**Background**

Workshops that cast silicone, resin and plaster need to draw the air out of a mixed batch before pouring it. They want a vacuum degassing chamber: an upright pot with a cover, used on a bench with their own pump of about 200 L/min. The batch foams up as the pressure falls, so the operator must watch it and hold it back.

**Goals**

- Take a pail up to 350 mm wide and 380 mm high, with a batch of up to 30 kg.
- Reach 30 mbar absolute, empty, within 5 minutes.
- Keep the batch lit and in view with the cover closed, through a clear view at least 130 mm across.
- Let the operator shut off the pump and bleed in air separately, each with at least two turns between shut and fully open.
- Show the chamber's pressure, also with the pump shut off.

**Constraints**

- 300 chambers a year.
- No permanent bending at 1.3 times full vacuum.
- Unable to hold more than 50 mbar above atmosphere.
- At most 50 kg empty; the cover at most 13 kg, lifted off by one person.
- At most 600 x 600 mm on the bench and 650 mm high when closed.
- Two people can carry it with a full batch inside.
- Pump and vent lines are reinforced hose of 10 mm bore. A hose may be tugged sideways with 150 N, and a hand control forced with 1.5 N m.
- A spare G1/4 connection low in the wall, closed when unused, for a second pump line or for draining washings.
- Light from the customer's 12 V, 1 A adapter with a 5.5 x 2.1 mm plug.
- Room at 10 to 40 °C; resin vapour and splashes of silicone.

# The design

**What the vacuum and the batch ask**

Full vacuum is 0.101 MPa, and I design for 0.13 MPa. On a pot about 414 mm wide the air presses the cover down with 0.101 x 134,600 mm² = 13.6 kN. This dwarfs every other load, so flat parts need the most care. Carrying is next: 46 kg of chamber and 30 kg of batch make 746 N, so I take 400 N per handle. At 10 to 30 mbar, paint, brass and rubber give off too little gas to matter.

**Decisions**

1. **The pot is a length of stock pipe, 426 x 6 mm and 456 mm high.** The hoop stress is only 0.13 x 213 / 6 = 4.6 MPa, and elastic buckling starts only near 2.6 x 210,000 x (6/426)^2.5 / (456/426) = 12 MPa. A rolled 3 mm sheet would hold the pressure and save about 14 kg, but it adds a seam, and it is too thin for the rim's two 2 mm roundings or the 2 mm deep register at the foot. The mass limit leaves room for pipe.

2. **The floor is a flat 5 mm disc of S355 in that register.** Air pushes it up against the register's shoulder, so the welds don't carry the load alone. Taken as freely supported, it sees 1.24 x 0.13 x (207/5)² = 276 MPa. That rules out S235 and suits S355. It lies 5 mm above the foot, which leaves room for weld stitches below and for a rubber strip, 10 x 7 mm. The strip is glued round the floor's underside and stands 2 mm below the foot, so that the pot rests on rubber.

3. **The lid lies loose.** Clamps would pull the gasket down evenly, but they could also hold pressure in. The loose lid weighs 109 N and lifts at about 8 mbar. Its gasket, 450/392 mm across and 6 mm thick, still covers the whole rim with the lid 11 mm off centre, so the lid seals without a guide. Four steel posts on the pot's wall, 7 mm outside the lid's edge, stop it within 7 / cos 45° = 10 mm in any direction and leave it free to lift.

4. **The lid is 6 mm S355 with a steel ring welded round the window.** A clear acrylic lid 25 mm thick would see 1.26 x 0.13 x (210/25)² = 12 MPa at its centre, and one crazed patch would scrap it all. A plain 6 mm steel plate fails: 1.24 x 0.13 x (210/6)² = 197 MPa when solid, about doubled by the window hole to 395 MPa, above the 355 MPa yield. A plain 10 mm plate weighs 11.8 kg and brings the cover to 13 kg before anything holds the pane. The ring, 216/154 mm and 16 mm deep, stiffens the hole and also carries the pane.

5. **The pane is a stepped disc of cast acrylic, 15 mm thick, dropped in from outside.** Vacuum pulls it onto its O-ring and steel ledge. The stress is 1.26 x 0.13 x (82/15)² = 4.9 MPa, against about 70 MPa strength; lasting full vacuum makes 3.8 MPa, under the 5 to 10 MPa usually allowed. The groove is 2.3 mm deep for a 3 mm cord, a squeeze of 23 %. A top plate presses on the step through a silicone cushion, squeezed from 4 to 3.2 mm. Its four window bolts end in blind holes and open no leak path.

6. **The top plate is cut to a ring with two arms.** As a full disc it would weigh 3.5 kg more and put the cover over 13 kg. The arms double the lid's lugs, so each lid handle is 10 mm thick.

7. **Both controls are needle valves.** A ball valve opens in a quarter turn, too coarse for foam. Here a 60° cone lifts 4 mm in four turns from a 4 mm seat. The seat passes at most 12.6 mm² x 200 m/s = 2.5 L/s. The valve's stub drops through a plain welded sleeve, is aimed, and is drawn down by a back nut. A valve screwed into a thread would stop at any angle.

8. **The gauge opens straight into the chamber,** so it reads with the pump shut off. It is a bought 80 mm Bourdon gauge, 0 to -1 bar.

9. **The light is inside, near the rim.** An outside lamp would share the window with the operator's eyes and glare on the pane. A sealed 5.8 W strip lies in a ring-shaped aluminium rail centred 410 mm above the floor, over the tallest pail. The rail is glued to the wall and 5 mm high, with sloping flanks that lead a pail past.

10. **The side port's socket is a cone inside the pot,** again so that a pail slides past. Its tip, 200 mm from the axis, is the narrowest place.

**Making 300 a year**

- Shell: saw, turn and drill the pipe.
- Floor, handles, lid stops, lid, top plate and window ring: laser-cut plate, which needs no tooling. The ring is then turned.
- Sockets, grips, side nipple, cap and packing nuts: turned from bar. Sockets are welded on the vacuum side, so no crevice traps air there.
- Gasket land, window ledge and socket threads: cut after welding, which would distort them. The lid is faced 1 mm deep at its edge.
- Valve bodies: investment cast in brass, which forms the branches and the rib together; the bores are straight drillings.
- Stems: turned stainless steel. Knobs: moulded phenolic.
- Pane: milled from cast sheet, then annealed.
- Rail: an extruded profile rolled to a hoop.
- Gasket and cushion: die-cut.
- Foot strip: cut from an extruded length.
- Steel: powder-coated outside and epoxy-painted inside, before any rubber or acrylic goes on.
- Bought: gauge, light strip, feedthrough, bonded seals, O-rings, bolts and nuts.

**From welded pot to closed chamber**

1. Weld the side socket to the shell while its foot is open, then the floor, light socket, handles, grips and lid stops. Weld ring and sockets to the lid. Machine, leak-test and coat both.
2. Glue the rubber strip under the floor. Fit the side nipple and cap, then the feedthrough, rail and light strip. Solder the leads and pot the pins with the pot on its back.
3. Lay O-ring, pane and cushion in the lid, and bolt down the top plate.
4. Build and test each valve on the bench, drop it through its sleeve, aim it and tighten its back nut.
5. Glue on the gasket, screw in the gauge and set the lid on the pot, between its stops.

**Check against the brief**

- Pail: met. A centred pail 400 mm wide passes, with 440 mm of height below the window ring. The volume is 60 L. The batch's 294 N is small beside the 17.5 kN of air that the floor is sized for. But 30 kg of silicone, about 27 L, fills three quarters of a 350 x 380 mm pail, so whether its foam can be held back is to be tested.
- 30 mbar in 5 minutes: to be tested. At best, 60 L x ln(1013/30) / 2.5 L/s = 84 s; hose and drillings add to that.
- View: met, 154 mm clear. How well the light shows the foam is to be tested.
- Fine control: met, four turns on each valve.
- Pressure shown: met. The dial's finest marks are 0.02 bar apart and it reads against the day's air pressure, so it can't tell 10 from 30 mbar.
- 1.3 times full vacuum: met by the working above for floor, shell and pane. To be tested for the lid, where I estimate 130 MPa at full vacuum, 215 MPa at the weld notches and 1.1 mm of sag. At 1.3 times, the notches' 280 MPa suits the lid's S355 but not the ring's S235, so the ring must be S355 too.
- No overpressure: to be tested. The lid lifts at about 8 mbar, if the gasket doesn't stick to the rim. Silicone cured there may add at most 0.005 x 134,600 - 109 = 564 N; if a test shows more, a relief valve must be added.
- Mass: met, about 46 kg (shell 28.1, floor 5.4, handles with grips 1.2, lid stops 0.2, cover 11). A pipe wall 12.5 % over would add 3.5 kg, nearly all that the limit leaves, so the pipe's order must cap its weight.
- Cover: met, 11 kg, or 55 N per hand.
- Size: met, 592 x 464 x 563 mm.
- Carrying: met by calculation for the steel. Whether a carrier can hold 373 N on one hand is to be tried; if not, the grips must be lengthened for two. A slotted lug like the lid's would leave a 7 mm bar to hold, which is hard on the fingers, and a carrier may let go. So each pot handle has a round steel grip, 22 mm thick and 110 mm long, between two arms, with 38 mm for the fingers behind it. It lies 45 mm below the lid's handle, so that a hand fits between them. Each arm, 20 x 5 mm, sees 200 x 49 / 83 mm³ = 118 MPa, against 355 MPa.
- Hose tug: the 11.5 mm barbs fit the hose's 10 mm bore. 150 N at 50.5 mm makes 7.6 N m. The back nut, at 10 N m, clamps with about 10 / (0.2 x 0.01316) = 3.8 kN, which holds about 14 N m before the seal's ring lifts. Met by calculation, on a dry bench. To stay put, the empty chamber needs a friction of 150 / 451 = 0.33, which its rubber strip gives and a bare steel foot on a smooth bench may not. A bench wet with silicone oil may still let it slide, so a stop fixed to the bench has to be added. It doesn't tip: 150 x 0.525 = 79 N m, against 451 x 0.202 = 91 N m. When vented, the loose lid weighs only 109 N, and without its stops the tug could drag it across the rim and onto someone's feet. Pulled against them, it is tilted by 150 x 0.06 = 9 N m and held down by 109 x 0.2 = 22 N m.
- Forced control: met by calculation for the stem. 1.5 N m puts 16 x 1,500 / (π x 5³) = 61 MPa of shear in its 5 mm groove, and the thread's thrust adds about 55 MPa: together √(55² + 3 x 61²) = 119 MPa, against about 205 MPa yield. To be tested for the knob's phenolic hub, the valve's brass seat and the packing nut, which a stem forced open tends to unscrew; thread compound helps to hold it.
- Spare port: met as a connection, but poor as a drain. The socket sits 25 mm above the floor, where its cone clears the floor's weld by 4 mm; at 50 mm it would leave about 6 L. Its bore starts 21 mm above the floor, so 2.8 L must still be tipped or wiped out; the buyer must say whether that will do.
- Light supply: met, 0.48 A.
- Surroundings: 10 to 40 °C is met, as acrylic, the first to soften, serves to about 70 °C. To be tested for resin vapour on the rubber and the loaded pane, and for silicone splashes that may cure onto the light's silicone sleeve. Solvents craze the pane, so it is washed with soapy water and replaced when crazed. If vapour alone crazes it, it must become toughened glass.

The loose lid has one more price: its weight alone may not start the seal, and a hand on it may be needed as the pump starts. If trials confirm this, the gasket must be softer than its 60 Shore A.

design.py (build123d, millimetres) builds the pieces and their assembly, and ends with product, the parts list, where each made piece names the folder of its shop programs. Its other words: bodies: what moves as one, the first standing still; joins: how the copies of a body hold; joints: a tree, each at 0 in the pose drawn; after: joints that move first; holds_by: the pair that keeps a setting, or hand, or load; loose: taken away before the rest moves; stops: copies that meet at the end of a range; order: each copy with the way it comes from, and how far; show: about six seconds of the product at work; along: threaded on before the wire is fixed; in_place: wound, tied or threaded where it sits; carries: the load of its use; yearly: how many are made in a year; spec: the ratings, loads, sizes and flows of such a product; harnesses: wires and cables with their ends, holds and runs, cut to length; fills: oil, gas, sand, potting or vacuum in a vessel, not drawn.

FILE: design.py
from math import cos, degrees, radians, sin, sqrt, tan

from build123d import *


G14, G_PITCH = 13.16, 1.337  # ISO 228 G1/4, at every port
SEAL_D, SEAL_BORE, SEAL_T = 22, 13.7, 1.5  # bonded seal: its steel ring stops the fitting and confines the rubber lip
PLATE = 5

# Pot
SHELL_D, WALL, SHELL_H, RIM_R = 426, 6, 458, 2  # heights are from the bench
BORE = SHELL_D - 2 * WALL
REGISTER_D, FLOOR_Z, BOTTOM_PLAY = 418, 12, 0.6  # the bottom lies in a turned register, its welds clear of the floor
FOOT_D, FOOT_BORE, FOOT_PROUD = 404, 384, 2  # the pot stands on a rubber strip under the bottom, clear of its welds
HANDLE_Z, HANDLE_SLOT_X, HANDLE_SLOT_L, HANDLE_R = 404, 236, 110, 10  # low enough for fingers under the lid's handles
GRIP_X, GRIP_D, GRIP_PLAY = 285, 22, 0.2
HANDLE_TIP = GRIP_X + GRIP_D / 2
PORT_Z, LED_Z = 37, 422  # the side port's cone just clears the bottom's weld; the light's port is at the back

# Slotted lug, the same on lid and top plate
LUG_TIP, LUG_TIP_W, LUG_W = 268, 92, 150
SLOT_X, SLOT_W, SLOT_L, SLOT_R = 249, 24, 86, 3

# Lid
LID_D, LID_T = 455, 6  # faced to 5 at the edge
LUG_ROOT = sqrt(LID_D**2 - LUG_W**2) / 2
LUG = [(LUG_ROOT, -LUG_W / 2), (LUG_TIP, -LUG_TIP_W / 2), (LUG_TIP, LUG_TIP_W / 2), (LUG_ROOT, LUG_W / 2)]
RING_D, NECK_X, NECK_W, FLARE_X, FLARE_R, TIP_R = 224, 100, 100, 138, 30, 2
GASKET_D, GASKET_BORE, GASKET_T = 450, 392, 6  # 60 Shore A; the rim meets it wherever the lid covers the pot
GASKET_SINK = 1.2
LAND_D, LAND_BORE, LAND_DEPTH = 2 * LUG_TIP + 10, GASKET_BORE - 1, LID_T - PLATE  # faced flat after welding; the step keeps the gasket from being drawn in
BOLT_D, BOLT_HOLE, BOLT_CIRCLE, LUG_BOLT_X, LUG_BOLT_Y = 8, 9, 193, 231, 55.5
BOLT_L, WINDOW_BOLT_L = 18, 12
WINDOW_BOLTS = [(x * BOLT_CIRCLE / 2, y * BOLT_CIRCLE / 2) for x, y in ((1, 0), (0, 1), (-1, 0), (0, -1))]
LUG_BOLTS = [(x, y) for x in (-LUG_BOLT_X, LUG_BOLT_X) for y in (-LUG_BOLT_Y, LUG_BOLT_Y)]
GAUGE_X, VALVE_X, VALVE_Y = -173, 183, 24
PORTS = [(GAUGE_X, 0), (VALVE_X, -VALVE_Y), (VALVE_X, VALVE_Y)]
LID_Z = SHELL_H + GASKET_T - GASKET_SINK - LAND_DEPTH
TOP_Z = LID_Z + LID_T + PLATE
STOP_GAP, STOP_W, STOP_TOP, STOP_ARM, STOP_FOOT, STOP_R = 7, 12, TOP_Z + PLATE, 442, 402, 5  # four posts on the pot keep the lid within 10 of its centre

# Welded sockets, as (radius, z) from the spigot's end; the flange seats at z = 0, and its far edge is bevelled across and along
SOCKET_D, SOCKET_HOLE, SOCKET_FLANGE, SOCKET_ROOM, BREAK = 18, 18.5, 23, 2, 0.3
BOSS_D, BOSS_HOLE, SPOT_D, SPOT_DEPTH = 24.5, 25, 22.5, 0.5  # ISO 1179-1 G1/4 port, whose spot face centres the seal
WALL_SPIGOT, CONE_D, CONE_H, LIGHT_BOSS, VALVE_SPIGOT, VALVE_HOLE = 8, 32, 6, 14, LID_T + 3, 13.5
SOCKETS = {name: [(d / 2 - BREAK, spigot), (d / 2, spigot - BREAK), (d / 2, 0), (flange_d / 2, 0), (flange_d / 2, along - flange), (flange_d / 2 - across, -flange)]
           for name, d, spigot, flange_d, flange, across, along in (
               ("Wall socket", BOSS_D, WALL_SPIGOT, CONE_D, CONE_H, 7.5, CONE_H - BREAK),
               ("Light socket", SOCKET_D, WALL, BOSS_D, LIGHT_BOSS, BREAK, BREAK),
               ("Lid socket", SOCKET_D, LID_T + PLATE, SOCKET_FLANGE, PLATE, BREAK, BREAK),
               ("Valve socket", SOCKET_D, VALVE_SPIGOT, SOCKET_FLANGE, PLATE, BREAK, BREAK))}
SOCKET_SEAT = sqrt(BORE**2 - CONE_D**2) / 2
WALL_PORT, LIGHT_PORT = SOCKET_SEAT + WALL_SPIGOT - SPOT_DEPTH, SHELL_D / 2 + LIGHT_BOSS - SPOT_DEPTH

# Window: a stepped pane, flush with the top plate
OPENING, PANE_D, PANE_T = 165, 163.5, 15
CUSHION_D, CUSHION_BORE, CUSHION_T, CUSHION_FITTED = 176, 167, 4, 3.2  # 60 Shore A: 1.7 kN, which seats the pane
PANE_RIM_D, PANE_RIM_T, PANE_R, RECESS_D = 175, PANE_T - PLATE - CUSHION_FITTED, 1.5, 177
SEAT_D, SEAT_PILOT, SEAT_HOLE, SEAT_T, SEAT_BORE, SEAT_BREAK, RECESS_DEPTH = 216, 211.5, 212, 16, 154, 0.5, PANE_T - PLATE
GROOVE_D, GROOVE_W, GROOVE_DEPTH, WINDOW_CORD = 160, 4.2, 2.3, 3  # for an O-ring 160 x 3 of 60 Shore A, which takes 1 kN
SEAT_TAP, SEAT_DRILL, BOLT_CORE = 10, 12, 6.8  # blind M8 holes

# Side port
PORT_AF, PORT_HEX, PORT_THREAD, CAP_D = 19, 5, 9, 18
PORT_STUB, PORT_BORE, CAP_FLOOR, CAP_SEAL_T, CAP_SEAL_FITTED = 15, 8, 1.5, 2, 1.6
CAP_L = PORT_THREAD + CAP_SEAL_FITTED + CAP_FLOOR  # on 4.5 turns of thread; its rim meets the hexagon and so limits the squeeze
CAP_GROOVE_D, CAP_GROOVE_W = 13.6, 2.5  # thread relief that also keeps the seal

# Needle valve: z from the face under the hexagon, x along the stem
BODY_AF, BODY_HEX, BODY_D, STEM_Z, COLLAR_D, COLLAR_Z, BARB_Z = 19, 5, 12, 23.5, 13.5, 35.5, 38.5
RIB_W, RIB_FOOT, RIB_HEAD, RIB_H = 8, 9, 15, 30
BARB_D, BARB_ROOT, BARB_PITCH, BARBS = 11.5, 10.5, 4, 4  # for hose of 10 bore
BODY_H = BARB_Z + BARBS * BARB_PITCH
BONNET_NECK, BONNET_M, BONNET_FROM, BONNET_TO, BONNET_NOSE, BONNET_END = 11, 12, 13, 22, 10.6, 26
BODY_STUB, BODY_PLAIN, BACK_NUT_AF, BACK_NUT_T = 22, 11, 17, 5  # a bulkhead stub: aimed, then drawn down by its nut at 10 N m
INLET_D, INLET_DEPTH, OUTLET_D = 8, 12, 5.5
PASSAGE_D, PASSAGE_X, PASSAGE_ANGLE, SEAT_X = 4, -8, 12, -3.8
PITCH, TURNS = 1, 4  # of stem and bonnet threads; shut to open
STEM_M, STEM_THREAD, STEM_RELIEF, NOSE_D, TIP_D, CONE_ANGLE = 7, 8.5, 1.5, 5, 2, 30
PISTON_D, PISTON_L, PACKING_D, PACKING_CORD, PACKING_W = 8.1, 6, 5, 2, 2.5  # groove for an O-ring 5 x 2
SHOULDER_X = BONNET_END - TURNS * PITCH  # opened, this shoulder of the stem meets the packing nut
TIP_X = SEAT_X - (PASSAGE_D - TIP_D) / 2 / tan(radians(CONE_ANGLE))
PISTON_X = SHOULDER_X - PISTON_L
PACKING_X = PISTON_X + PACKING_W
THREAD_X = PISTON_X - STEM_RELIEF - STEM_THREAD
CHAMBER_D, CHAMBER_TAP_X = 6, THREAD_X - 3 * PITCH  # room for the tap's lead and the seat's wear
GLAND_D, GLAND_X, MOUTH_D, LEAD_IN = 8.2, PISTON_X - 1, 9.4, 2  # the mouth is wider than the free O-ring
STEM_D, STEM_FLATS, STUD_M, STUD_PITCH, STEM_HOLE, KNOB_WASHER = 6, 4.5, 4, 0.7, 6.3, 0.8
NUT_AF, NUT_L, NUT_FLOOR, NUT_TAP = 15, 14, 2, 10.5
KNOB_D, KNOB_T, LOBES, LOBE_D, KNOB_X = 35, 8, 6, 12, 39
HUB_D, HUB_BACK, KNOB_WEB, DISH_D = 12, 7, 3, 21
STUD_X = KNOB_X + KNOB_WEB / 2 + 0.2  # the nut clamps its washer on this shoulder and spares the brittle knob
STEM_END = STUD_X + 7
VALVE_Z = TOP_Z + SEAL_T

# Gauge, a bought unit with its movement undrawn: z toward the reader, from the socket's axis
GAUGE_D, GAUGE_UP, GAUGE_BACK, GAUGE_FRONT, GAUGE_SQUARE = 80, 50, -13, 17, 14
GAUGE_SHOULDER, GAUGE_THREAD = 2.5 - GAUGE_UP, 13  # the square stays clear of the lid, so that the taper can tighten
DIAL_D, DIAL_Z, LENS_Z, LENS_T = 73, 9, 14, 2
ZERO_ANGLE, SWEEP, MARKER_ANGLE, GAUGE_TURN, ZERO_SCREW = -45, 270, 140, 8, (-3, -12)

# Light: the strip lies behind the lips of a rail, whose sloping flanks lead a pail past it
LED_L, LED_W, LED_T, FEED_L, FEED_HEX, FEED_PIN, FEED_PITCH = 1200, 10, 3, 12, 8, 4, 5
RAIL_W, RAIL_CREST, RAIL_MOUTH, RAIL_SLOT, RAIL_H, RAIL_FLOOR, RAIL_LIP, RAIL_EDGE = 30, 14, 8.5, 10.5, 5, 1, 0.8, 0.4
RAIL_D, RAIL_START, DAB_ANGLE = BORE - 0.3, 93, 96  # on its bed of adhesive, with an end either side of the light's port
RAIL_ARC = 360 - 2 * (RAIL_START - 90)
RAIL_HALF = [(0, RAIL_W / 2), (RAIL_EDGE, RAIL_W / 2), (RAIL_H, RAIL_CREST / 2), (RAIL_H, RAIL_MOUTH / 2),
             (RAIL_H - RAIL_LIP, RAIL_MOUTH / 2), (RAIL_H - RAIL_LIP, RAIL_SLOT / 2), (RAIL_FLOOR, RAIL_SLOT / 2)]
RAIL = [(depth, -z) for depth, z in RAIL_HALF] + RAIL_HALF[::-1]
LED_R = RAIL_D / 2 - RAIL_FLOOR - LED_T / 2
LED_ARC = degrees(LED_L / LED_R)
LED_START = 270 - LED_ARC / 2

UP = (Align.CENTER, Align.CENTER, Align.MIN)
DOWN = (Align.CENTER, Align.CENTER, Align.MAX)


def section(points):
    """Half the section of a round piece, from (radius, z) corners."""
    with BuildSketch(Plane.XZ) as half:
        Polygon(*points, align=None)
    return half.sketch


def solid_section(outline):
    return section([(0, outline[0][1]), *outline, (0, outline[-1][1])])


def point(d, angle=118):
    """Length of a drill's point."""
    return d / 2 / tan(radians(angle / 2))


def drilled(d, depth, angle=118):
    """A blind hole from z = 0 down, ending in the drill's point."""
    with BuildPart() as hole:
        revolve(section([(0, 0), (d / 2, 0), (d / 2, -depth), (0, -depth - point(d, angle))]))
    return hole.part


def hex_outline(af, z0, z1):
    """The turned outline that bevels a hexagon's corners at 30 degrees."""
    flat, corner = af / 2 - 0.2, af * 0.6
    bevel = (corner - flat) * tan(radians(30))
    return [(flat, z0), (corner, z0 + bevel), (corner, z1 - bevel), (flat, z1)]


def hexagon(af, height):
    with BuildPart() as part:
        with BuildSketch():
            RegularPolygon(af / 2, 6, major_radius=False)
        extrude(amount=height)
        revolve(solid_section(hex_outline(af, 0, height)), mode=Mode.INTERSECT)
    return part.part


def relief(d, pitch):
    """Diameter and width of a male thread's relief."""
    return round(d - 1.4 * pitch, 1), round(1.5 * pitch, 1)


def stub(d, length, pitch):
    """A male thread below z = 0, with its relief and chamfer."""
    root, width = relief(d, pitch)
    with BuildPart() as part:
        revolve(solid_section([(root / 2, 0), (root / 2, -width), (d / 2, -width), (d / 2, (d - root) / 2 - length), (root / 2, -length)]))
    return part.part


def ring(d, bore, height):
    with BuildPart() as part:
        Cylinder(d / 2, height, align=UP)
        if bore:
            Hole(bore / 2)
    return part.part


def corners_at(sketch, x):
    return [v for v in sketch.vertices() if abs(abs(v.X) - x) < 0.01]


def make_shell():
    with BuildPart() as shell:
        with Locations((0, 0, FOOT_PROUD)):
            add(ring(SHELL_D, BORE, SHELL_H - FOOT_PROUD))
        fillet(shell.edges().group_by(Axis.Z)[-1], RIM_R)
        fillet(shell.edges().group_by(Axis.Z)[0].sort_by(SortBy.RADIUS)[-1], RIM_R)
        Cylinder(REGISTER_D / 2, FLOOR_Z, align=UP, mode=Mode.SUBTRACT)
        for way, z, d in (((-1, 0, 0), PORT_Z, BOSS_HOLE), ((0, 1, 0), LED_Z, SOCKET_HOLE)):
            with BuildSketch(Plane((0, 0, z), z_dir=way)):
                Circle(d / 2)
            extrude(amount=SHELL_D, mode=Mode.SUBTRACT)
    return shell.part


def make_bottom():
    return ring(REGISTER_D - BOTTOM_PLAY, 0, PLATE)


def make_pot_handle():
    with BuildPart() as handle:
        with BuildSketch() as plan:
            with Locations((HANDLE_TIP / 2, 0)):
                Rectangle(HANDLE_TIP, LUG_W)
            fillet(corners_at(plan, HANDLE_TIP), HANDLE_R)
            Circle(SHELL_D / 2, mode=Mode.SUBTRACT)
            with Locations((HANDLE_SLOT_X, 0)):  # open outward, where the grip closes it
                Rectangle(HANDLE_TIP, HANDLE_SLOT_L, align=(Align.MIN, Align.CENTER), mode=Mode.SUBTRACT)
            fillet(corners_at(plan, HANDLE_SLOT_X), SLOT_R)
        extrude(amount=PLATE)
    return handle.part


def make_grip():
    with BuildPart() as grip:
        Cylinder(GRIP_D / 2, HANDLE_SLOT_L - GRIP_PLAY)
        chamfer(grip.edges().filter_by(GeomType.CIRCLE), 1)
    return grip.part


def make_lid_stop():
    """A post beside the lid's edge, on an arm from the pot's wall."""
    x = LID_D / 2 + STOP_GAP
    with BuildPart() as stop:
        with BuildSketch(Plane.XZ):
            Polygon((SHELL_D / 2 - 1, STOP_FOOT), (x + STOP_W, STOP_ARM - PLATE), (x + STOP_W, STOP_TOP),
                    (x, STOP_TOP), (x, STOP_ARM), (SHELL_D / 2 - 1, STOP_ARM), align=None)
        extrude(amount=PLATE / 2, both=True)
        fillet(stop.edges().filter_by(Axis.Y).group_by(Axis.Z)[-1], STOP_R)
        Cylinder(SHELL_D / 2, SHELL_H, align=UP, mode=Mode.SUBTRACT)
    return stop.part


def make_foot_strip():
    return ring(FOOT_D, FOOT_BORE, FLOOR_Z - PLATE)


def make_lid():
    with BuildPart() as lid:
        with BuildSketch() as plan:
            with PolarLocations(0, 2):
                Polygon(*LUG, align=None)
            Circle(LID_D / 2)
            fillet(corners_at(plan, LUG_TIP), TIP_R)
            with PolarLocations(SLOT_X, 2):
                RectangleRounded(SLOT_W, SLOT_L, SLOT_R, mode=Mode.SUBTRACT)
        extrude(amount=LID_T)
        Hole(SEAT_HOLE / 2)
        with Locations(*PORTS):
            Hole(SOCKET_HOLE / 2)
        with Locations(*LUG_BOLTS):
            Hole(BOLT_HOLE / 2)
        add(ring(LAND_D, LAND_BORE, LAND_DEPTH), mode=Mode.SUBTRACT)
    return lid.part


def make_top_plate():
    with BuildPart() as plate:
        with BuildSketch() as plan:
            with PolarLocations(0, 2):
                Polygon((NECK_X, -NECK_W / 2), (FLARE_X, -LUG_W / 2), *LUG, (FLARE_X, LUG_W / 2), (NECK_X, NECK_W / 2), align=None)
            Circle(RING_D / 2)
            fillet(corners_at(plan, FLARE_X), FLARE_R)
            fillet(corners_at(plan, LUG_TIP), TIP_R)
            with PolarLocations(SLOT_X, 2):
                RectangleRounded(SLOT_W, SLOT_L, SLOT_R, mode=Mode.SUBTRACT)
        extrude(amount=PLATE)
        Hole(OPENING / 2)
        with Locations(PORTS[0]):
            Hole((SOCKET_D + SOCKET_ROOM) / 2)
        with Locations(*PORTS[1:]):
            Hole((SOCKET_FLANGE + SOCKET_ROOM) / 2)
        with Locations(*WINDOW_BOLTS, *LUG_BOLTS):
            Hole(BOLT_HOLE / 2)
    return plate.part


def make_window_seat():
    """A ring welded into the lid, flush on top: it carries the pane and stiffens the opening against the air's 14 kN."""
    with BuildPart() as seat:
        Cylinder(SEAT_D / 2, SEAT_T, align=DOWN)
        with Locations((0, 0, -LID_T)):
            add(ring(SEAT_D + 1, SEAT_PILOT, LID_T), mode=Mode.SUBTRACT)
        CounterBoreHole(SEAT_BORE / 2, RECESS_D / 2, RECESS_DEPTH)
        chamfer(seat.edges().filter_by(GeomType.CIRCLE).group_by(SortBy.RADIUS)[0].sort_by(Axis.Z)[-1], SEAT_BREAK)
        with Locations((0, 0, -RECESS_DEPTH - GROOVE_DEPTH)):
            add(ring(GROOVE_D + 2 * GROOVE_W, GROOVE_D, GROOVE_DEPTH), mode=Mode.SUBTRACT)
        with Locations(*WINDOW_BOLTS):
            add(drilled(BOLT_CORE, SEAT_DRILL), mode=Mode.SUBTRACT)
            Hole(BOLT_D / 2, SEAT_TAP)
    return seat.part


def weld_socket(name, bore=G14, spot_z=None):
    with BuildPart() as socket:
        revolve(solid_section(SOCKETS[name]))
        Hole(bore / 2)
        if spot_z:
            with Locations((0, 0, spot_z)):
                Cylinder(SPOT_D / 2, 2 * SPOT_DEPTH, mode=Mode.SUBTRACT)
    return socket.part


def make_wall_socket():
    """Its flange, inside the pot, is a cone that a pail slides past."""
    return weld_socket("Wall socket", spot_z=WALL_SPIGOT)


def make_light_socket():
    """It stands outward, so that the feedthrough's pins end within the wall."""
    return weld_socket("Light socket", spot_z=-LIGHT_BOSS)


def make_lid_socket():
    """For the gauge: welded under the lid and flush with the top plate, so that no air comes in between the two plates."""
    return weld_socket("Lid socket")


def make_valve_socket():
    """A plain sleeve: its flange stands on the lid and takes the seal, its spigot takes the back nut."""
    return weld_socket("Valve socket", VALVE_HOLE)


def make_window():
    with BuildPart() as pane:
        Cylinder(PANE_RIM_D / 2, PANE_RIM_T, align=UP)
        Cylinder(PANE_D / 2, PANE_T, align=UP)
        fillet(pane.edges().filter_by(GeomType.CIRCLE).group_by(SortBy.RADIUS)[0].sort_by(Axis.Z)[0], PANE_R)
    return pane.part


def make_window_cushion():
    return ring(CUSHION_D, CUSHION_BORE, CUSHION_T)


def make_lid_gasket():
    return ring(GASKET_D, GASKET_BORE, GASKET_T)


def make_bonded_seal():
    return ring(SEAL_D, SEAL_BORE, SEAL_T)  # ring and lip as one, the lip squeezed from 2 to 1.5


def make_cap_seal():
    return ring(CAP_GROOVE_D - 0.2, 0, CAP_SEAL_T)


def make_side_nipple():
    with BuildPart() as nipple:
        add(hexagon(PORT_AF, PORT_HEX))
        add(stub(G14, PORT_STUB, G_PITCH))
        with Locations(Location((0, 0, PORT_HEX), (180, 0, 0))):
            add(stub(G14, PORT_THREAD, G_PITCH))
        Hole(PORT_BORE / 2)
    return nipple.part


def make_port_cap():
    with BuildPart() as cap:
        Cylinder(CAP_D / 2, CAP_L, align=DOWN)
        chamfer(cap.edges().filter_by(GeomType.CIRCLE), 0.5)
        Hole(G14 / 2, CAP_L - CAP_FLOOR)
        with Locations((0, 0, CAP_FLOOR - CAP_L)):
            Cylinder(CAP_GROOVE_D / 2, CAP_GROOVE_W, align=UP, mode=Mode.SUBTRACT)
    return cap.part


STUB_OUTLINE = [(G14 / 2 - 1, -BODY_STUB), (G14 / 2, 1 - BODY_STUB), (G14 / 2, 0)]
BARB_OUTLINE = [(r, BARB_Z + k * BARB_PITCH + z) for k in range(BARBS)
                for r, z in ((BARB_ROOT / 2, 0), (BARB_ROOT / 2, 0.8), (BARB_D / 2, 1.3), (BARB_D / 2, 2))] + [(BARB_ROOT / 2 - 0.5, BODY_H)]


def valve_outside():
    """The cast shape of the valve body between its three turned ends."""
    with BuildPart() as body:
        with BuildSketch(Plane.XZ):
            Polygon((0, 1), (0, RIB_H), (-RIB_HEAD, RIB_H), (1 - RIB_FOOT, 1), align=None)
        extrude(amount=RIB_W / 2, both=True)
        fillet([e for e in body.edges() if e.center().X < -1 and e.center().Z > BODY_HEX], 3)
        add(hexagon(BODY_AF, BODY_HEX), rotation=(0, 0, 30))
        revolve(solid_section([(BODY_AF / 2 - 1, BODY_HEX), (BODY_D / 2, BODY_HEX + 3), (BODY_D / 2, COLLAR_Z - 0.5),
                               (COLLAR_D / 2, COLLAR_Z), (COLLAR_D / 2, BARB_Z)]))
        with BuildSketch(Plane.YZ):
            with Locations((0, STEM_Z)):
                Circle(BONNET_NECK / 2)
        extrude(amount=BONNET_FROM - 2 * PITCH)
    return body.part


def make_valve_body():
    bevel = (BONNET_M - BONNET_NOSE) / 2
    with BuildPart() as bonnet:
        revolve(solid_section([(BONNET_NOSE / 2, 0), (BONNET_NOSE / 2, BONNET_FROM), (BONNET_M / 2, BONNET_FROM),
                               (BONNET_M / 2, BONNET_TO - bevel), (BONNET_NOSE / 2, BONNET_TO), (BONNET_NOSE / 2, BONNET_END)]))
    with BuildPart() as body:
        add(valve_outside())
        revolve(solid_section(STUB_OUTLINE))
        revolve(solid_section(BARB_OUTLINE))
        with Locations(Location((0, 0, STEM_Z), (0, 90, 0))):
            add(bonnet.part)
        with Locations(Location((BONNET_END, 0, STEM_Z), (0, 90, 0))):  # gland, stem thread, chamber and seat
            Hole(GLAND_D / 2, BONNET_END - GLAND_X)
            Cone(GLAND_D / 2, MOUTH_D / 2, LEAD_IN, align=DOWN, mode=Mode.SUBTRACT)
            Hole(STEM_M / 2, BONNET_END - CHAMBER_TAP_X)
            add(drilled(CHAMBER_D, BONNET_END - SEAT_X - point(CHAMBER_D - PASSAGE_D)), mode=Mode.SUBTRACT)
            add(drilled(PASSAGE_D, BONNET_END - PASSAGE_X + 1), mode=Mode.SUBTRACT)
        with Locations((0, 0, BODY_H)):  # outlet
            add(drilled(OUTLET_D, BODY_H - STEM_Z), mode=Mode.SUBTRACT)
        with Locations(Location((0, 0, -BODY_STUB), (180, 0, 0))):  # inlet
            add(drilled(INLET_D, INLET_DEPTH, 140), mode=Mode.SUBTRACT)
        mouth, way, length = passage()
        with Locations(Plane(mouth, z_dir=-way)):
            add(drilled(PASSAGE_D, length), mode=Mode.SUBTRACT)
    return body.part


def passage():
    """Mouth, direction and length of the slanted drilling that runs up the rib to the back of the seat."""
    way = Vector(0, 0, 1).rotate(Axis.Y, -PASSAGE_ANGLE)
    length = (STEM_Z + BODY_STUB) / way.Z
    return Vector(PASSAGE_X, 0, STEM_Z) - way * length, way, length - 0.3


STEM_NOSE = [(TIP_D / 2, TIP_X), (NOSE_D / 2, TIP_X + (NOSE_D - TIP_D) / 2 / tan(radians(CONE_ANGLE))),
             (NOSE_D / 2, THREAD_X), (STEM_M / 2, THREAD_X + 1), (STEM_M / 2, PISTON_X), (PISTON_D / 2, PISTON_X)]
STEM_SHANK = [(PISTON_D / 2, SHOULDER_X), (STEM_D / 2, SHOULDER_X), (STEM_D / 2, STUD_X - 0.2), (STEM_D / 2 - 0.2, STUD_X),
              (STUD_M / 2, STUD_X), (STUD_M / 2, STEM_END - 0.5), (STUD_M / 2 - 0.5, STEM_END)]


def make_valve_stem():
    with BuildPart() as stem:
        revolve(solid_section(STEM_NOSE + STEM_SHANK))
        with Locations((0, 0, PISTON_X - STEM_RELIEF)):
            add(ring(PISTON_D + 1, relief(STEM_M, PITCH)[0], STEM_RELIEF), mode=Mode.SUBTRACT)
        with Locations((0, 0, PACKING_X - PACKING_W / 2)):
            add(ring(PISTON_D + 1, PACKING_D, PACKING_W), mode=Mode.SUBTRACT)
        with Locations((0, 0, STUD_X)):
            add(ring(STEM_D, *relief(STUD_M, STUD_PITCH)), mode=Mode.SUBTRACT)
        with BuildSketch(Plane.XY.offset(KNOB_X - HUB_BACK)):  # flats that the knob drives
            with GridLocations(0, STEM_FLATS + STEM_D, 1, 2):
                Rectangle(STEM_D, STEM_D)
        extrude(amount=STEM_END, mode=Mode.SUBTRACT)
    return stem.part


def make_packing_nut():
    """Tight on the bonnet's end, it is the stem's open stop; the stem's own O-ring seals."""
    with BuildPart() as nut:
        add(hexagon(NUT_AF, NUT_L))
        with Locations((0, 0, NUT_L)):
            CounterBoreHole(STEM_HOLE / 2, (BONNET_M - PITCH) / 2, NUT_L - NUT_FLOOR)
            Hole(BONNET_M / 2, NUT_TAP)
    return nut.part


def make_knob():
    with BuildPart() as knob:
        with BuildSketch() as plan:
            Circle(KNOB_D / 2 - 3)
            with PolarLocations((KNOB_D - LOBE_D) / 2, LOBES):
                Circle(LOBE_D / 2)
            fillet(plan.vertices(), 2)
        extrude(amount=KNOB_T / 2, taper=3)
        fillet(knob.edges().group_by(Axis.Z)[-1], 1.5)
        revolve(solid_section([(DISH_D / 2 - 1, KNOB_WEB / 2), (DISH_D / 2, KNOB_T / 2)]), mode=Mode.SUBTRACT)
        mirror(about=Plane.XY)
        Cone(HUB_D / 2, HUB_D / 2 + 0.3, HUB_BACK, align=DOWN)
        with BuildSketch():
            Circle(STEM_D / 2 + 0.05)
            Rectangle(HUB_D, STEM_FLATS + 0.1, mode=Mode.INTERSECT)
        extrude(amount=HUB_BACK, both=True, taper=-0.5, mode=Mode.SUBTRACT)
    return knob.part


def make_gauge_socket():
    with BuildPart() as socket:
        with Locations(Location((0, GAUGE_SHOULDER, 0), (-90, 0, 0))):
            Box(GAUGE_SQUARE, GAUGE_SQUARE, 18, align=UP)
            chamfer(socket.edges().group_by(Axis.Y)[0], 0.4)
            Cylinder(G14 / 2, GAUGE_THREAD, align=DOWN)  # ISO 7 R1/4, which seals in the thread
            Hole(1.5, GAUGE_THREAD)
    return socket.part


def make_gauge_case():
    r = GAUGE_D / 2
    with BuildPart() as case:
        revolve(solid_section([(r - 1.5, GAUGE_BACK), (r - 1.5, 5), (r, 5), (r, GAUGE_FRONT), (DIAL_D / 2 - 1, GAUGE_FRONT), (DIAL_D / 2 - 1, DIAL_Z)]))
        rims = case.edges().filter_by(GeomType.CIRCLE).group_by(Axis.Z)
        fillet([rims[0][0], rims[-1].sort_by(SortBy.RADIUS)[-1]], 3)
        add(make_gauge_socket(), mode=Mode.SUBTRACT)
        for z, height in ((DIAL_Z - 1, 1), (LENS_Z, LENS_T)):
            with Locations((0, 0, z)):
                Cylinder(DIAL_D / 2, height, align=UP, mode=Mode.SUBTRACT)
        Cylinder(1.05, DIAL_Z, align=UP, mode=Mode.SUBTRACT)
    return case.part


def make_gauge_dial():
    with BuildPart() as dial:
        Cylinder(DIAL_D / 2, 1, align=DOWN)
        Hole(1.5)
        with Locations(ZERO_SCREW):
            Hole(1)
        with BuildSketch():
            for radius, count, length in ((32.5, 31, 2), (31.5, 7, 4), (24, 51, 3)):  # inches of mercury outside, bar inside
                with PolarLocations(radius, count, ZERO_ANGLE, SWEEP, endpoint=True):
                    Rectangle(length, 0.5)
        extrude(amount=-0.3, mode=Mode.SUBTRACT)
    return dial.part


def make_gauge_zero_screw():
    with BuildPart() as screw:
        Cylinder(1.8, 1, align=UP)
        Cylinder(1, 1, align=DOWN)
        with Locations((0, 0, 1)):
            Box(4, 0.6, 1, mode=Mode.SUBTRACT)
    return screw.part


def pointer(tip, tail, tail_w):
    with BuildPart() as hand:
        with BuildSketch():
            Polygon((tip, -0.25), (tip, 0.25), (-tail, tail_w / 2), (-tail, -tail_w / 2), align=None)
            Circle(3.5)
        extrude(amount=0.5)
    return hand.part


def make_gauge_needle():
    with BuildPart() as needle:
        Cylinder(1, DIAL_Z + 2, align=UP)
        with Locations((0, 0, DIAL_Z + 2)):
            add(pointer(24, 15, 3.5))
    return needle.part


def make_gauge_marker():
    with BuildPart() as marker:
        add(pointer(30, 10, 2.5))
        Hole(1.5)
    return marker.part


def make_gauge_button():
    with BuildPart() as button:
        Cylinder(3, 4, align=UP)
        fillet(button.edges().sort_by(Axis.Z)[-1], 1)
        Cylinder(1.5, LENS_T + 1, align=DOWN)
    return button.part


def make_gauge_lens():
    return ring(DIAL_D, 3.1, LENS_T)


def make_light_rail():
    with BuildPart() as rail:
        revolve(section([(RAIL_D / 2 - depth, z) for depth, z in RAIL]), revolution_arc=RAIL_ARC)
    return rail.part


def make_led_strip():
    with BuildPart() as strip:
        with BuildSketch(Plane.XZ):
            with Locations((LED_R, 0)):
                Rectangle(LED_T, LED_W)
        revolve(revolution_arc=LED_ARC)
    return strip.part


def make_feedthrough():
    with BuildPart() as feed:
        add(hexagon(PORT_AF, FEED_HEX))
        Cylinder(G14 / 2, FEED_L, align=DOWN)
        Cylinder(2.85, FEED_HEX, align=UP, mode=Mode.SUBTRACT)  # DC socket 5.5 x 2.1
        Cylinder(1, 7, align=UP)
        with Locations((0, 0, -FEED_L)), GridLocations(0, FEED_PITCH, 1, 2):
            Cylinder(0.6, FEED_PIN, align=DOWN)
    return feed.part


def make_pin_potting():
    """It fills the light's socket over the soldered pins, flush with the wall."""
    with BuildPart() as potting:
        Cylinder(G14 / 2, LIGHT_PORT + SEAL_T - FEED_L - BORE / 2, align=UP)
        with GridLocations(0, FEED_PITCH, 1, 2):
            Cylinder(0.6, FEED_PIN, align=UP, mode=Mode.SUBTRACT)
    return potting.part


def make_bolt(length):
    with BuildPart() as bolt:
        add(hexagon(13, 5.3))
        Cylinder(BOLT_D / 2, length, align=DOWN)
        chamfer(bolt.edges().sort_by(Axis.Z)[0], 0.6)
    return bolt.part


def make_nut(d, af, height):
    with BuildPart() as nut:
        add(hexagon(af, height))
        Hole(d / 2)
    return nut.part


def make_lock_nut():
    with BuildPart() as nut:
        add(hexagon(7, 3.2))
        revolve(solid_section([(3.3, 3.2), (2.8, 5)]))
        Hole(STUD_M / 2)
    return nut.part


def make_o_ring(bore, cord):
    with BuildPart() as seal:
        Torus((bore + cord) / 2, cord / 2)
    return seal.part


if __name__ == "__main__":
    side, back = Location((-WALL_PORT, 0, PORT_Z), (0, -90, 0)), Location((0, LIGHT_PORT, LED_Z), (-90, 0, 0))
    cap_floor = side * Pos(Z=SEAL_T + PORT_HEX + PORT_THREAD + CAP_SEAL_FITTED)
    gauge = Location((GAUGE_X, 0, TOP_Z + GAUGE_UP), (90, GAUGE_TURN, 0))
    valves = [Pos(x, y, VALVE_Z) for x, y in PORTS[1:]]
    stems = [v * Location((0, 0, STEM_Z), (0, 90, 0)) for v in valves]
    handle, valve_socket, seal = make_pot_handle(), make_valve_socket(), make_bonded_seal()
    grip, lid_stop = make_grip(), make_lid_stop()
    bolt, window_bolt, nut = make_bolt(BOLT_L), make_bolt(WINDOW_BOLT_L), make_nut(BOLT_D, 13, 6.8)
    body, stem, knob, packing_nut = make_valve_body(), make_valve_stem(), make_knob(), make_packing_nut()
    assembly = Compound(children=[
        Location() * make_shell(),  # Shell-1
        Pos(Z=FLOOR_Z - PLATE) * make_bottom(),  # Bottom-1
        *[Location((0, 0, HANDLE_Z), a) * handle for a in (180, 0)],  # Pot handle
        *[Location((0, 0, HANDLE_Z + PLATE / 2), a) * Location((GRIP_X, 0, 0), (90, 0, 0)) * grip for a in (180, 0)],  # Grip
        *[Location((0, 0, 0), a) * lid_stop for a in (45, 135, 225, 315)],  # Lid stop
        Location() * make_foot_strip(),  # Foot strip-1
        side * Pos(Z=SPOT_DEPTH - WALL_SPIGOT) * make_wall_socket(),  # Wall socket-1
        back * Location((0, 0, SPOT_DEPTH - LIGHT_BOSS), (180, 0, 0)) * make_light_socket(),  # Light socket-1
        *[p * seal for p in (side, back)],  # Port sealing washer
        side * Pos(Z=SEAL_T) * make_side_nipple(),  # Side nipple-1
        cap_floor * Pos(Z=-CAP_SEAL_T) * make_cap_seal(),  # Cap seal-1
        cap_floor * Location((0, 0, CAP_FLOOR - CAP_L), (180, 0, 0)) * make_port_cap(),  # Port cap-1
        back * Pos(Z=SEAL_T) * make_feedthrough(),  # Feedthrough-1
        back * Location((0, 0, SEAL_T - FEED_L), (180, 0, 0)) * make_pin_potting(),  # Pin potting-1
        Location((0, 0, LED_Z), RAIL_START) * make_light_rail(),  # Light rail-1
        Location((0, 0, LED_Z), LED_START) * make_led_strip(),  # LED strip-1
        Pos(Z=SHELL_H - GASKET_SINK) * make_lid_gasket(),  # Lid gasket-1
        Pos(Z=LID_Z) * make_lid(),  # Lid-1
        Pos(Z=LID_Z + LID_T) * make_window_seat(),  # Window seat-1
        Pos(GAUGE_X, 0, LID_Z) * make_lid_socket(),  # Lid socket-1
        *[Location((x, y, LID_Z + LID_T), (180, 0, 0)) * valve_socket for x, y in PORTS[1:]],  # Valve socket
        Pos(Z=TOP_Z - PANE_T - GROOVE_DEPTH / 2) * make_o_ring(GROOVE_D, WINDOW_CORD),  # Window O-ring-1
        Pos(Z=TOP_Z - PANE_T) * make_window(),  # Window-1
        Pos(Z=TOP_Z - PANE_T + PANE_RIM_T) * make_window_cushion(),  # Window cushion-1
        Pos(Z=LID_Z + LID_T) * make_top_plate(),  # Top plate-1
        *[Pos(x, y, TOP_Z) * window_bolt for x, y in WINDOW_BOLTS],  # Window bolt
        *[Pos(x, y, TOP_Z) * bolt for x, y in LUG_BOLTS],  # Bolt
        *[Location((x, y, LID_Z + LAND_DEPTH), (180, 0, 30)) * nut for x, y in LUG_BOLTS],  # Nut
        gauge * make_gauge_socket(),  # Gauge socket-1
        gauge * make_gauge_case(),  # Gauge case-1
        gauge * Pos(Z=DIAL_Z) * make_gauge_dial(),  # Gauge dial-1
        gauge * Pos(*ZERO_SCREW, DIAL_Z) * make_gauge_zero_screw(),  # Gauge zero screw-1
        gauge * Rot(Z=ZERO_ANGLE) * make_gauge_needle(),  # Gauge needle-1
        gauge * Pos(Z=LENS_Z) * make_gauge_lens(),  # Gauge lens-1
        gauge * Location((0, 0, LENS_Z - 0.5), MARKER_ANGLE) * make_gauge_marker(),  # Gauge marker-1
        gauge * Pos(Z=LENS_Z + LENS_T) * make_gauge_button(),  # Gauge button-1
        *[v * Pos(Z=-SEAL_T) * make_bonded_seal() for v in valves],  # Valve seal
        *[v * Location((0, 0, -SEAL_T - PLATE - VALVE_SPIGOT), (180, 0, 30)) * make_nut(G14, BACK_NUT_AF, BACK_NUT_T) for v in valves],  # Back nut
        *[v * body for v in valves],  # Valve body
        *[s * stem for s in stems],  # Valve stem
        *[s * Pos(Z=PACKING_X) * make_o_ring(PACKING_D, PACKING_CORD) for s in stems],  # Stem O-ring
        *[s * Location((0, 0, BONNET_END + NUT_FLOOR), (180, 0, 30)) * packing_nut for s in stems],  # Packing nut
        *[s * Pos(Z=KNOB_X) * knob for s in stems],  # Knob
        *[s * Pos(Z=STUD_X) * ring(9, 4.3, KNOB_WASHER) for s in stems],  # Knob washer
        *[s * Pos(Z=STUD_X + KNOB_WASHER) * make_lock_nut() for s in stems],  # Knob nut
    ])


def copies(name, *numbers):
    return [f"{name}-{n}" for n in numbers or (1, 2)]


def made(name, material, finish):
    return {name: {"folder": name.lower().replace(" ", "_"), "material": material, "finish": finish}}


def thread(male, d, pitch, start, end):
    start, end = ([0, 0, p] if isinstance(p, (int, float)) else p for p in (start, end))
    return {"male": male, "d": d, "pitch": pitch, "from": start, "to": end}


def in_rail(angle):
    """A place in the rail's channel, and the way from there toward the light's port."""
    c, s = cos(radians(angle)), sin(radians(angle))
    return [LED_R * c, LED_R * s, LED_Z], [s, -c, 0]


def put(names, way, travel=40):
    return {"put": names, "from": way, "travel": travel}


BLUE, LINING, WHITE_RUBBER = "#0546d8 paint", "#d6d6ca paint", "#dcdcd2 rubber"
STEEL, S355, BRASS, NBR = "mild steel S235", "structural steel S355", "brass C360", "rubber NBR"
GAUGE = "Bourdon vacuum gauge 80 mm, 0 to -1 bar, R1/4 bottom entry, with friction-held marker"
GAUGE_FIXED = [f"Gauge {n}-1" for n in ("socket", "case", "dial", "zero screw", "lens")]
GAUGE_AT, GAUGE_AXIS = [GAUGE_X, 0, TOP_Z + GAUGE_UP], [sin(radians(GAUGE_TURN)), -cos(radians(GAUGE_TURN)), 0]
VALVES = {"pump": (1, -VALVE_Y), "vent": (2, VALVE_Y)}
OPEN, STUB_MOUTH, BARB_MOUTH = 360 * TURNS, VALVE_Z - BODY_STUB + 2, VALVE_Z + BODY_H - 2
ABOVE, BELOW, LEFT, RIGHT, FRONT, BEHIND = [0, 0, 1], [0, 0, -1], [-1, 0, 0], [1, 0, 0], [0, -1, 0], [0, 1, 0]
(LED_AT, LED_WAY), (DAB_AT, DAB_WAY) = in_rail(LED_START), in_rail(DAB_ANGLE)
BONDED = f"bonded seal {SEAL_BORE}x{SEAL_D}x{SEAL_T}, NBR lip"
INSIDE = [*[f"{n}-1" for n in ("Shell", "Bottom", "Wall socket", "Light socket", "Side nipple", "Cap seal", "Feedthrough", "Pin potting", "Light rail", "LED strip",
                               "Lid", "Lid gasket", "Lid socket", "Window seat", "Window O-ring", "Window", "Gauge socket")],
          *[c for n in ("Port sealing washer", "Valve socket", "Valve seal", "Back nut", "Valve body", "Valve stem", "Stem O-ring") for c in copies(n)]]

PIECES = {  # steel is blue outside and lined wherever it faces the chamber; each piece has the finish that it mostly shows
    **made("Shell", STEEL, BLUE), **made("Bottom", S355, LINING), **made("Pot handle", S355, BLUE),
    **made("Grip", STEEL, BLUE), **made("Lid stop", S355, BLUE), **made("Foot strip", NBR, "black rubber"),
    **made("Wall socket", STEEL, BLUE), **made("Light socket", STEEL, BLUE),
    **made("Light rail", "aluminium 6063-T6", LINING), **made("Pin potting", "silicone", WHITE_RUBBER),
    **made("Lid", S355, BLUE), **made("Top plate", S355, BLUE), **made("Window seat", STEEL, LINING),
    **made("Lid socket", STEEL, BLUE), **made("Valve socket", STEEL, BLUE),
    **made("Window", "acrylic", "clear"), **made("Lid gasket", NBR, "#8c8a84 rubber"),
    **made("Window cushion", "silicone", WHITE_RUBBER), **made("Cap seal", NBR, "black rubber"),
    **made("Side nipple", BRASS, "brass"), **made("Port cap", BRASS, "brass"),
    **made("Valve body", "brass CC754S", "nickel"), **made("Valve stem", "stainless steel 303", "stainless steel"),
    **made("Packing nut", BRASS, "nickel"), **made("Knob", "bakelite", "black plastic"),
    "Bolt": {"bought": f"ISO4017 M{BOLT_D}x{BOLT_L}", "finish": BLUE},
    "Window bolt": {"bought": f"ISO4017 M{BOLT_D}x{WINDOW_BOLT_L}", "finish": BLUE},
    "Nut": {"bought": f"ISO4032 M{BOLT_D}", "finish": BLUE},
    "Knob washer": {"bought": f"ISO7089 M{STUD_M}"},
    "Knob nut": {"bought": f"ISO10511 M{STUD_M}"},
    "Window O-ring": {"bought": f"ORING {GROOVE_D}x{WINDOW_CORD}", "material": "silicone", "finish": WHITE_RUBBER},
    "Stem O-ring": {"bought": f"ORING {PACKING_D}x{PACKING_CORD}", "material": NBR},
    "Port sealing washer": {"bought": f"{BONDED}, zinc plated", "material": STEEL, "finish": "zinc steel", "grams": 2.4},
    "Valve seal": {"bought": f"{BONDED}, blackened", "material": STEEL, "finish": "blackened steel", "grams": 2.4},
    "Back nut": {"bought": f"back nut G1/4, {BACK_NUT_AF} AF x {BACK_NUT_T}", "material": "brass", "finish": "nickel", "grams": 5,
                 "threads": [thread(False, G14, G_PITCH, 0, BACK_NUT_T)]},
    "Feedthrough": {"bought": "potted 2-pin vacuum feedthrough G1/4 with DC socket 5.5x2.1, 12 V 2 A", "material": "brass", "finish": "nickel", "grams": 40,
                    "threads": [thread(True, G14, G_PITCH, 0, -FEED_L)]},
    "LED strip": {"bought": "self-adhesive LED strip in a silicone sleeve, 12 V 5.8 W, 1.2 m, with leads", "material": "silicone", "finish": "white plastic", "grams": 48},
    "Gauge socket": {"bought": GAUGE, "material": "brass", "finish": "brass", "grams": 40, "threads": [thread(True, G14, G_PITCH, [0, GAUGE_SHOULDER, 0], [0, GAUGE_SHOULDER - GAUGE_THREAD, 0])]},
    "Gauge case": {"bought": GAUGE, "material": "stainless steel 304", "finish": "chrome", "grams": 110},
    "Gauge dial": {"bought": GAUGE, "finish": "white paint", "grams": 10, "threads": [thread(False, 2, 0.4, [*ZERO_SCREW, 0], [*ZERO_SCREW, -1])]},
    "Gauge zero screw": {"bought": GAUGE, "finish": "brass", "grams": 0.1, "threads": [thread(True, 2, 0.4, 0, -1)]},
    "Gauge lens": {"bought": GAUGE, "material": "PC", "finish": "clear", "grams": 10},
    "Gauge needle": {"bought": GAUGE, "finish": "black paint", "grams": 0.3},
    "Gauge marker": {"bought": GAUGE, "finish": "#a01428 paint", "grams": 0.2},
    "Gauge button": {"bought": GAUGE, "finish": "brass", "grams": 1},
}
PIECES["Shell"]["inside"] = LINING
for name, threads in {
    "Wall socket": [thread(False, G14, G_PITCH, WALL_SPIGOT - SPOT_DEPTH, -CONE_H)],
    "Light socket": [thread(False, G14, G_PITCH, SPOT_DEPTH - LIGHT_BOSS, WALL)],
    "Lid socket": [thread(False, G14, G_PITCH, LID_T + PLATE, -PLATE)],
    "Side nipple": [thread(True, G14, G_PITCH, 0, -PORT_STUB), thread(True, G14, G_PITCH, PORT_HEX, PORT_HEX + PORT_THREAD)],
    "Port cap": [thread(False, G14, G_PITCH, 0, CAP_FLOOR + CAP_GROOVE_W - CAP_L)],
    "Valve body": [thread(True, G14, G_PITCH, -BODY_PLAIN, -BODY_STUB),
                   thread(True, BONNET_M, PITCH, [BONNET_FROM, 0, STEM_Z], [BONNET_TO, 0, STEM_Z]),
                   thread(False, STEM_M, PITCH, [GLAND_X, 0, STEM_Z], [CHAMBER_TAP_X, 0, STEM_Z])],
    "Valve stem": [thread(True, STEM_M, PITCH, THREAD_X, THREAD_X + STEM_THREAD), thread(True, STUD_M, STUD_PITCH, STUD_X, STEM_END)],
    "Packing nut": [thread(False, BONNET_M, PITCH, NUT_L, NUT_L - NUT_TAP)],
}.items():
    PIECES[name]["threads"] = threads

product = {
    "name": "Vacuum degassing chamber",
    "yearly": 300,
    "pieces": PIECES,
    "bodies": {
        "pot": ["Shell-1"],
        "lid": ["Lid-1", "Lid gasket-1", "Window seat-1", "Window O-ring-1", "Window-1", "Window cushion-1", "Top plate-1", *GAUGE_FIXED,
                "Lid socket-1", *[c for n in ("Window bolt", "Bolt", "Nut") for c in copies(n, 1, 2, 3, 4)],
                *[c for n in ("Valve socket", "Valve seal", "Back nut", "Valve body", "Packing nut") for c in copies(n)]],
        **{f"{v} stem": [f"{p}-{n}" for p in ("Valve stem", "Stem O-ring", "Knob", "Knob washer", "Knob nut")] for v, (n, _) in VALVES.items()},
        "needle": ["Gauge needle-1"],
        "marker": ["Gauge marker-1", "Gauge button-1"],
    },
    "joins": [  # back nuts, packing nuts and the gauge also get anaerobic compound; weld beads are undrawn
        ["Bottom-1", "Shell-1", "weld"],  # 5 mm fillet all round inside, 3.5 mm stitches below, 40 in 80
        *[[c, "Shell-1", "weld"] for c in ("Wall socket-1", "Light socket-1")],  # TIG all round, on the vacuum side
        *[[c, "Shell-1", "weld"] for c in copies("Pot handle")],  # 4 mm fillets above and below
        *[[g, h, "weld"] for g, h in zip(copies("Grip"), copies("Pot handle"))],  # 4 mm fillets above and below each arm
        *[[c, "Shell-1", "weld"] for c in copies("Lid stop", 1, 2, 3, 4)],  # 3 mm fillets on both sides
        ["Foot strip-1", "Bottom-1", "glue"],
        ["Window seat-1", "Lid-1", "weld"],  # 5 mm fillet all round below, balanced on top by stitches 2 deep, 40 in 50, dressed flush
        *[[c, "Lid-1", "weld"] for c in ("Lid socket-1", *copies("Valve socket"))],  # 2 mm TIG fillets all round, on the vacuum side
        ["Lid gasket-1", "Lid-1", "glue"],
        ["Light rail-1", "Shell-1", "glue"],  # bedded in elastic adhesive over its whole back
        ["LED strip-1", "Light rail-1", "glue"],  # by its own adhesive tape, behind the rail's lips
        ["Pin potting-1", "Light socket-1", "glue"],
        ["Gauge marker-1", "Gauge button-1", "press"],
    ],
    "joints": [
        # The lid has no guide: it is set down between the stops and comes right off
        {"name": "lift", "type": "slide", "on": "pot", "moves": "lid", "at": [0, 0, SHELL_H], "axis": ABOVE, "range": [0, 150], "loose": True},
        *[{"name": v, "type": "screw", "on": "lid", "moves": f"{v} stem", "at": [VALVE_X + SHOULDER_X, y, VALVE_Z + STEM_Z], "axis": RIGHT,
           "pitch": PITCH, "range": [0, OPEN], "holds_by": [f"Stem O-ring-{n}", f"Valve body-{n}"]} for v, (n, y) in VALVES.items()],
        # The gauge's tube, gears, zero stop and the marker's friction washer are undrawn
        {"name": "reading", "type": "hinge", "on": "lid", "moves": "needle", "at": GAUGE_AT, "axis": GAUGE_AXIS, "range": [0, SWEEP], "holds_by": "load"},
        {"name": "mark", "type": "hinge", "on": "lid", "moves": "marker", "at": GAUGE_AT, "axis": GAUGE_AXIS, "holds_by": ["Gauge lens-1", "Gauge button-1"]},
    ],
    "stops": [{"joint": v, "at": at, "between": [f"Valve stem-{n}", f"{other}-{n}"]}
              for v, (n, _) in VALVES.items() for at, other in ((0, "Valve body"), (OPEN, "Packing nut"))],
    "harnesses": [{  # a separate 12 V adapter, short-circuit proof and with a cord switch, plugs in from outside
        "name": "Light", "after": "LED strip-1",
        "ends": {"feed": {"on": "Feedthrough-1", "by": "solder", "at": [0, LIGHT_PORT + SEAL_T - FEED_L - FEED_PIN, LED_Z], "out": FRONT, "row": ABOVE, "pitch": FEED_PITCH},
                 "led": {"on": "LED strip-1", "by": "lead", "at": LED_AT, "out": LED_WAY, "row": ABOVE, "pitch": 5}},
        "holds": {"dab": {"by": "glue", "on": "Light rail-1", "at": DAB_AT, "along": DAB_WAY}},  # silicone, which takes on these leads
        "runs": [["feed", 26, "dab", 21, "led"]],
        "wires": [["+12V", "feed.1", "led.1", "AWG24 silicone red", 0.5], ["GND", "feed.2", "led.2", "AWG24 silicone black", 0.5]],
    }],
    "order": [  # pot and lid are each welded, machined, leak-tested and coated before any seal or fitting goes on
        {"put": ["Shell-1"]}, put(["Wall socket-1"], RIGHT), put(["Bottom-1"], BELOW),  # the low socket is welded through the open foot
        put(["Light socket-1"], BEHIND), put(["Pot handle-1"], LEFT), put(["Pot handle-2"], RIGHT), put(["Grip-1"], LEFT), put(["Grip-2"], RIGHT),
        put(copies("Lid stop", 1, 4), RIGHT), put(copies("Lid stop", 2, 3), LEFT), put(["Foot strip-1"], BELOW),
        put(["Port sealing washer-1"], LEFT), put(["Side nipple-1"], LEFT),  # 10 N m
        {"group": "cap", "steps": [{"put": ["Port cap-1"]}, put(["Cap seal-1"], RIGHT)]}, put(["@cap"], LEFT),  # the seal is bowed past the thread
        put(["Port sealing washer-2"], BEHIND), put(["Feedthrough-1"], BEHIND), put(["Light rail-1"], ABOVE, 60),
        {"put": ["LED strip-1"], "in_place": "wound"},  # unrolled round the rail and pressed in past its lips
        {"put": ["Pin potting-1"], "in_place": "poured"},  # with the pot on its back
        {"group": "cover", "steps": [
            {"put": ["Lid-1"]}, put(["Window seat-1"], BELOW), put(["Lid socket-1"], BELOW), put(copies("Valve socket"), ABOVE),
            *[put([f"{n}-1"], ABOVE) for n in ("Window O-ring", "Window", "Window cushion", "Top plate")],
            *[put(copies(n, 1, 2, 3, 4), way) for n, way in (("Window bolt", ABOVE), ("Bolt", ABOVE), ("Nut", BELOW))],
            put(copies("Valve seal"), ABOVE),
            *[step for v, (n, _) in VALVES.items() for step in (  # each valve is built and leak-tested on the bench
                {"group": f"{v} valve", "steps": [
                    {"put": [f"Valve stem-{n}"]}, put([f"Stem O-ring-{n}"], RIGHT),  # stretched over the shoulder into its groove
                    put([f"Valve body-{n}"], LEFT), *[put([f"{p}-{n}"], RIGHT) for p in ("Packing nut", "Knob", "Knob washer", "Knob nut")]]},
                put([f"@{v} valve"], ABOVE))],
            put(copies("Back nut"), BELOW), put(["Lid gasket-1"], BELOW),
            put([*GAUGE_FIXED, "Gauge needle-1", "Gauge marker-1", "Gauge button-1"], ABOVE)]},
        put(["@cover"], ABOVE),
    ],
    "show": [
        {"move": {"lift": 130}, "seconds": 0.8}, {"light": True, "seconds": 0.4}, {"move": {"lift": 0}, "seconds": 0.8},
        {"move": {"pump": OPEN}, "seconds": 0.9}, {"move": {"reading": SWEEP - 5}, "seconds": 1.2}, {"move": {"pump": 0}, "seconds": 0.8},
        {"move": {"vent": OPEN, "reading": 0}, "seconds": 1.2}, {"move": {"vent": 0}, "seconds": 0.6},
    ],
    "carries": [{"on": ["Bottom-1"], "newtons": 300}],
    "fills": [{"in": "Shell-1", "of": "vacuum", "litres": 60}],
    "spec": {
        "size": [2 * HANDLE_TIP, LID_D / 2 + LIGHT_PORT + SEAL_T + FEED_HEX, TOP_Z + GAUGE_UP + GAUGE_D / 2],
        "grams": 46000, "mbar": 10, "range_c": [10, 40], "volts": 12, "watts": 5.8,
        "vacuum": INSIDE, "wetted": INSIDE, "meets": ["air", "silicone", "resin vapour"],
        "mates": [*[[c, "G1/4"] for c in ("Side nipple-1", "Wall socket-1", "Light socket-1", "Lid socket-1", *copies("Valve body"))],
                  *[[c, "hose barb 10"] for c in copies("Valve body")], ["Feedthrough-1", "DC socket 5.5x2.1"]],
        "loads": [{"in": "Shell-1", "bar": -1.3}, *[{"on": c, "newtons": 400, "way": ABOVE} for c in copies("Grip")],  # the pressure is 1.3 times full vacuum
                  {"on": "Window-1", "newtons": 2700, "way": BELOW}, *[{"joint": v, "newton_metres": 1.5} for v in VALVES],
                  {"on": "Valve body-1", "newtons": 150, "way": FRONT, "at": [VALVE_X, -VALVE_Y, VALVE_Z + BODY_H - 4]}],
        "flows": [{"of": "air", "bar": 1, "in": [VALVE_X, y, z_in], "out": [VALVE_X, y, z_out], "open": {v: OPEN}, "shut": {v: 0}, "bore": PASSAGE_D}
                  for v, y, z_in, z_out in (("pump", -VALVE_Y, STUB_MOUTH, BARB_MOUTH), ("vent", VALVE_Y, BARB_MOUTH, STUB_MOUTH))],
    },
}
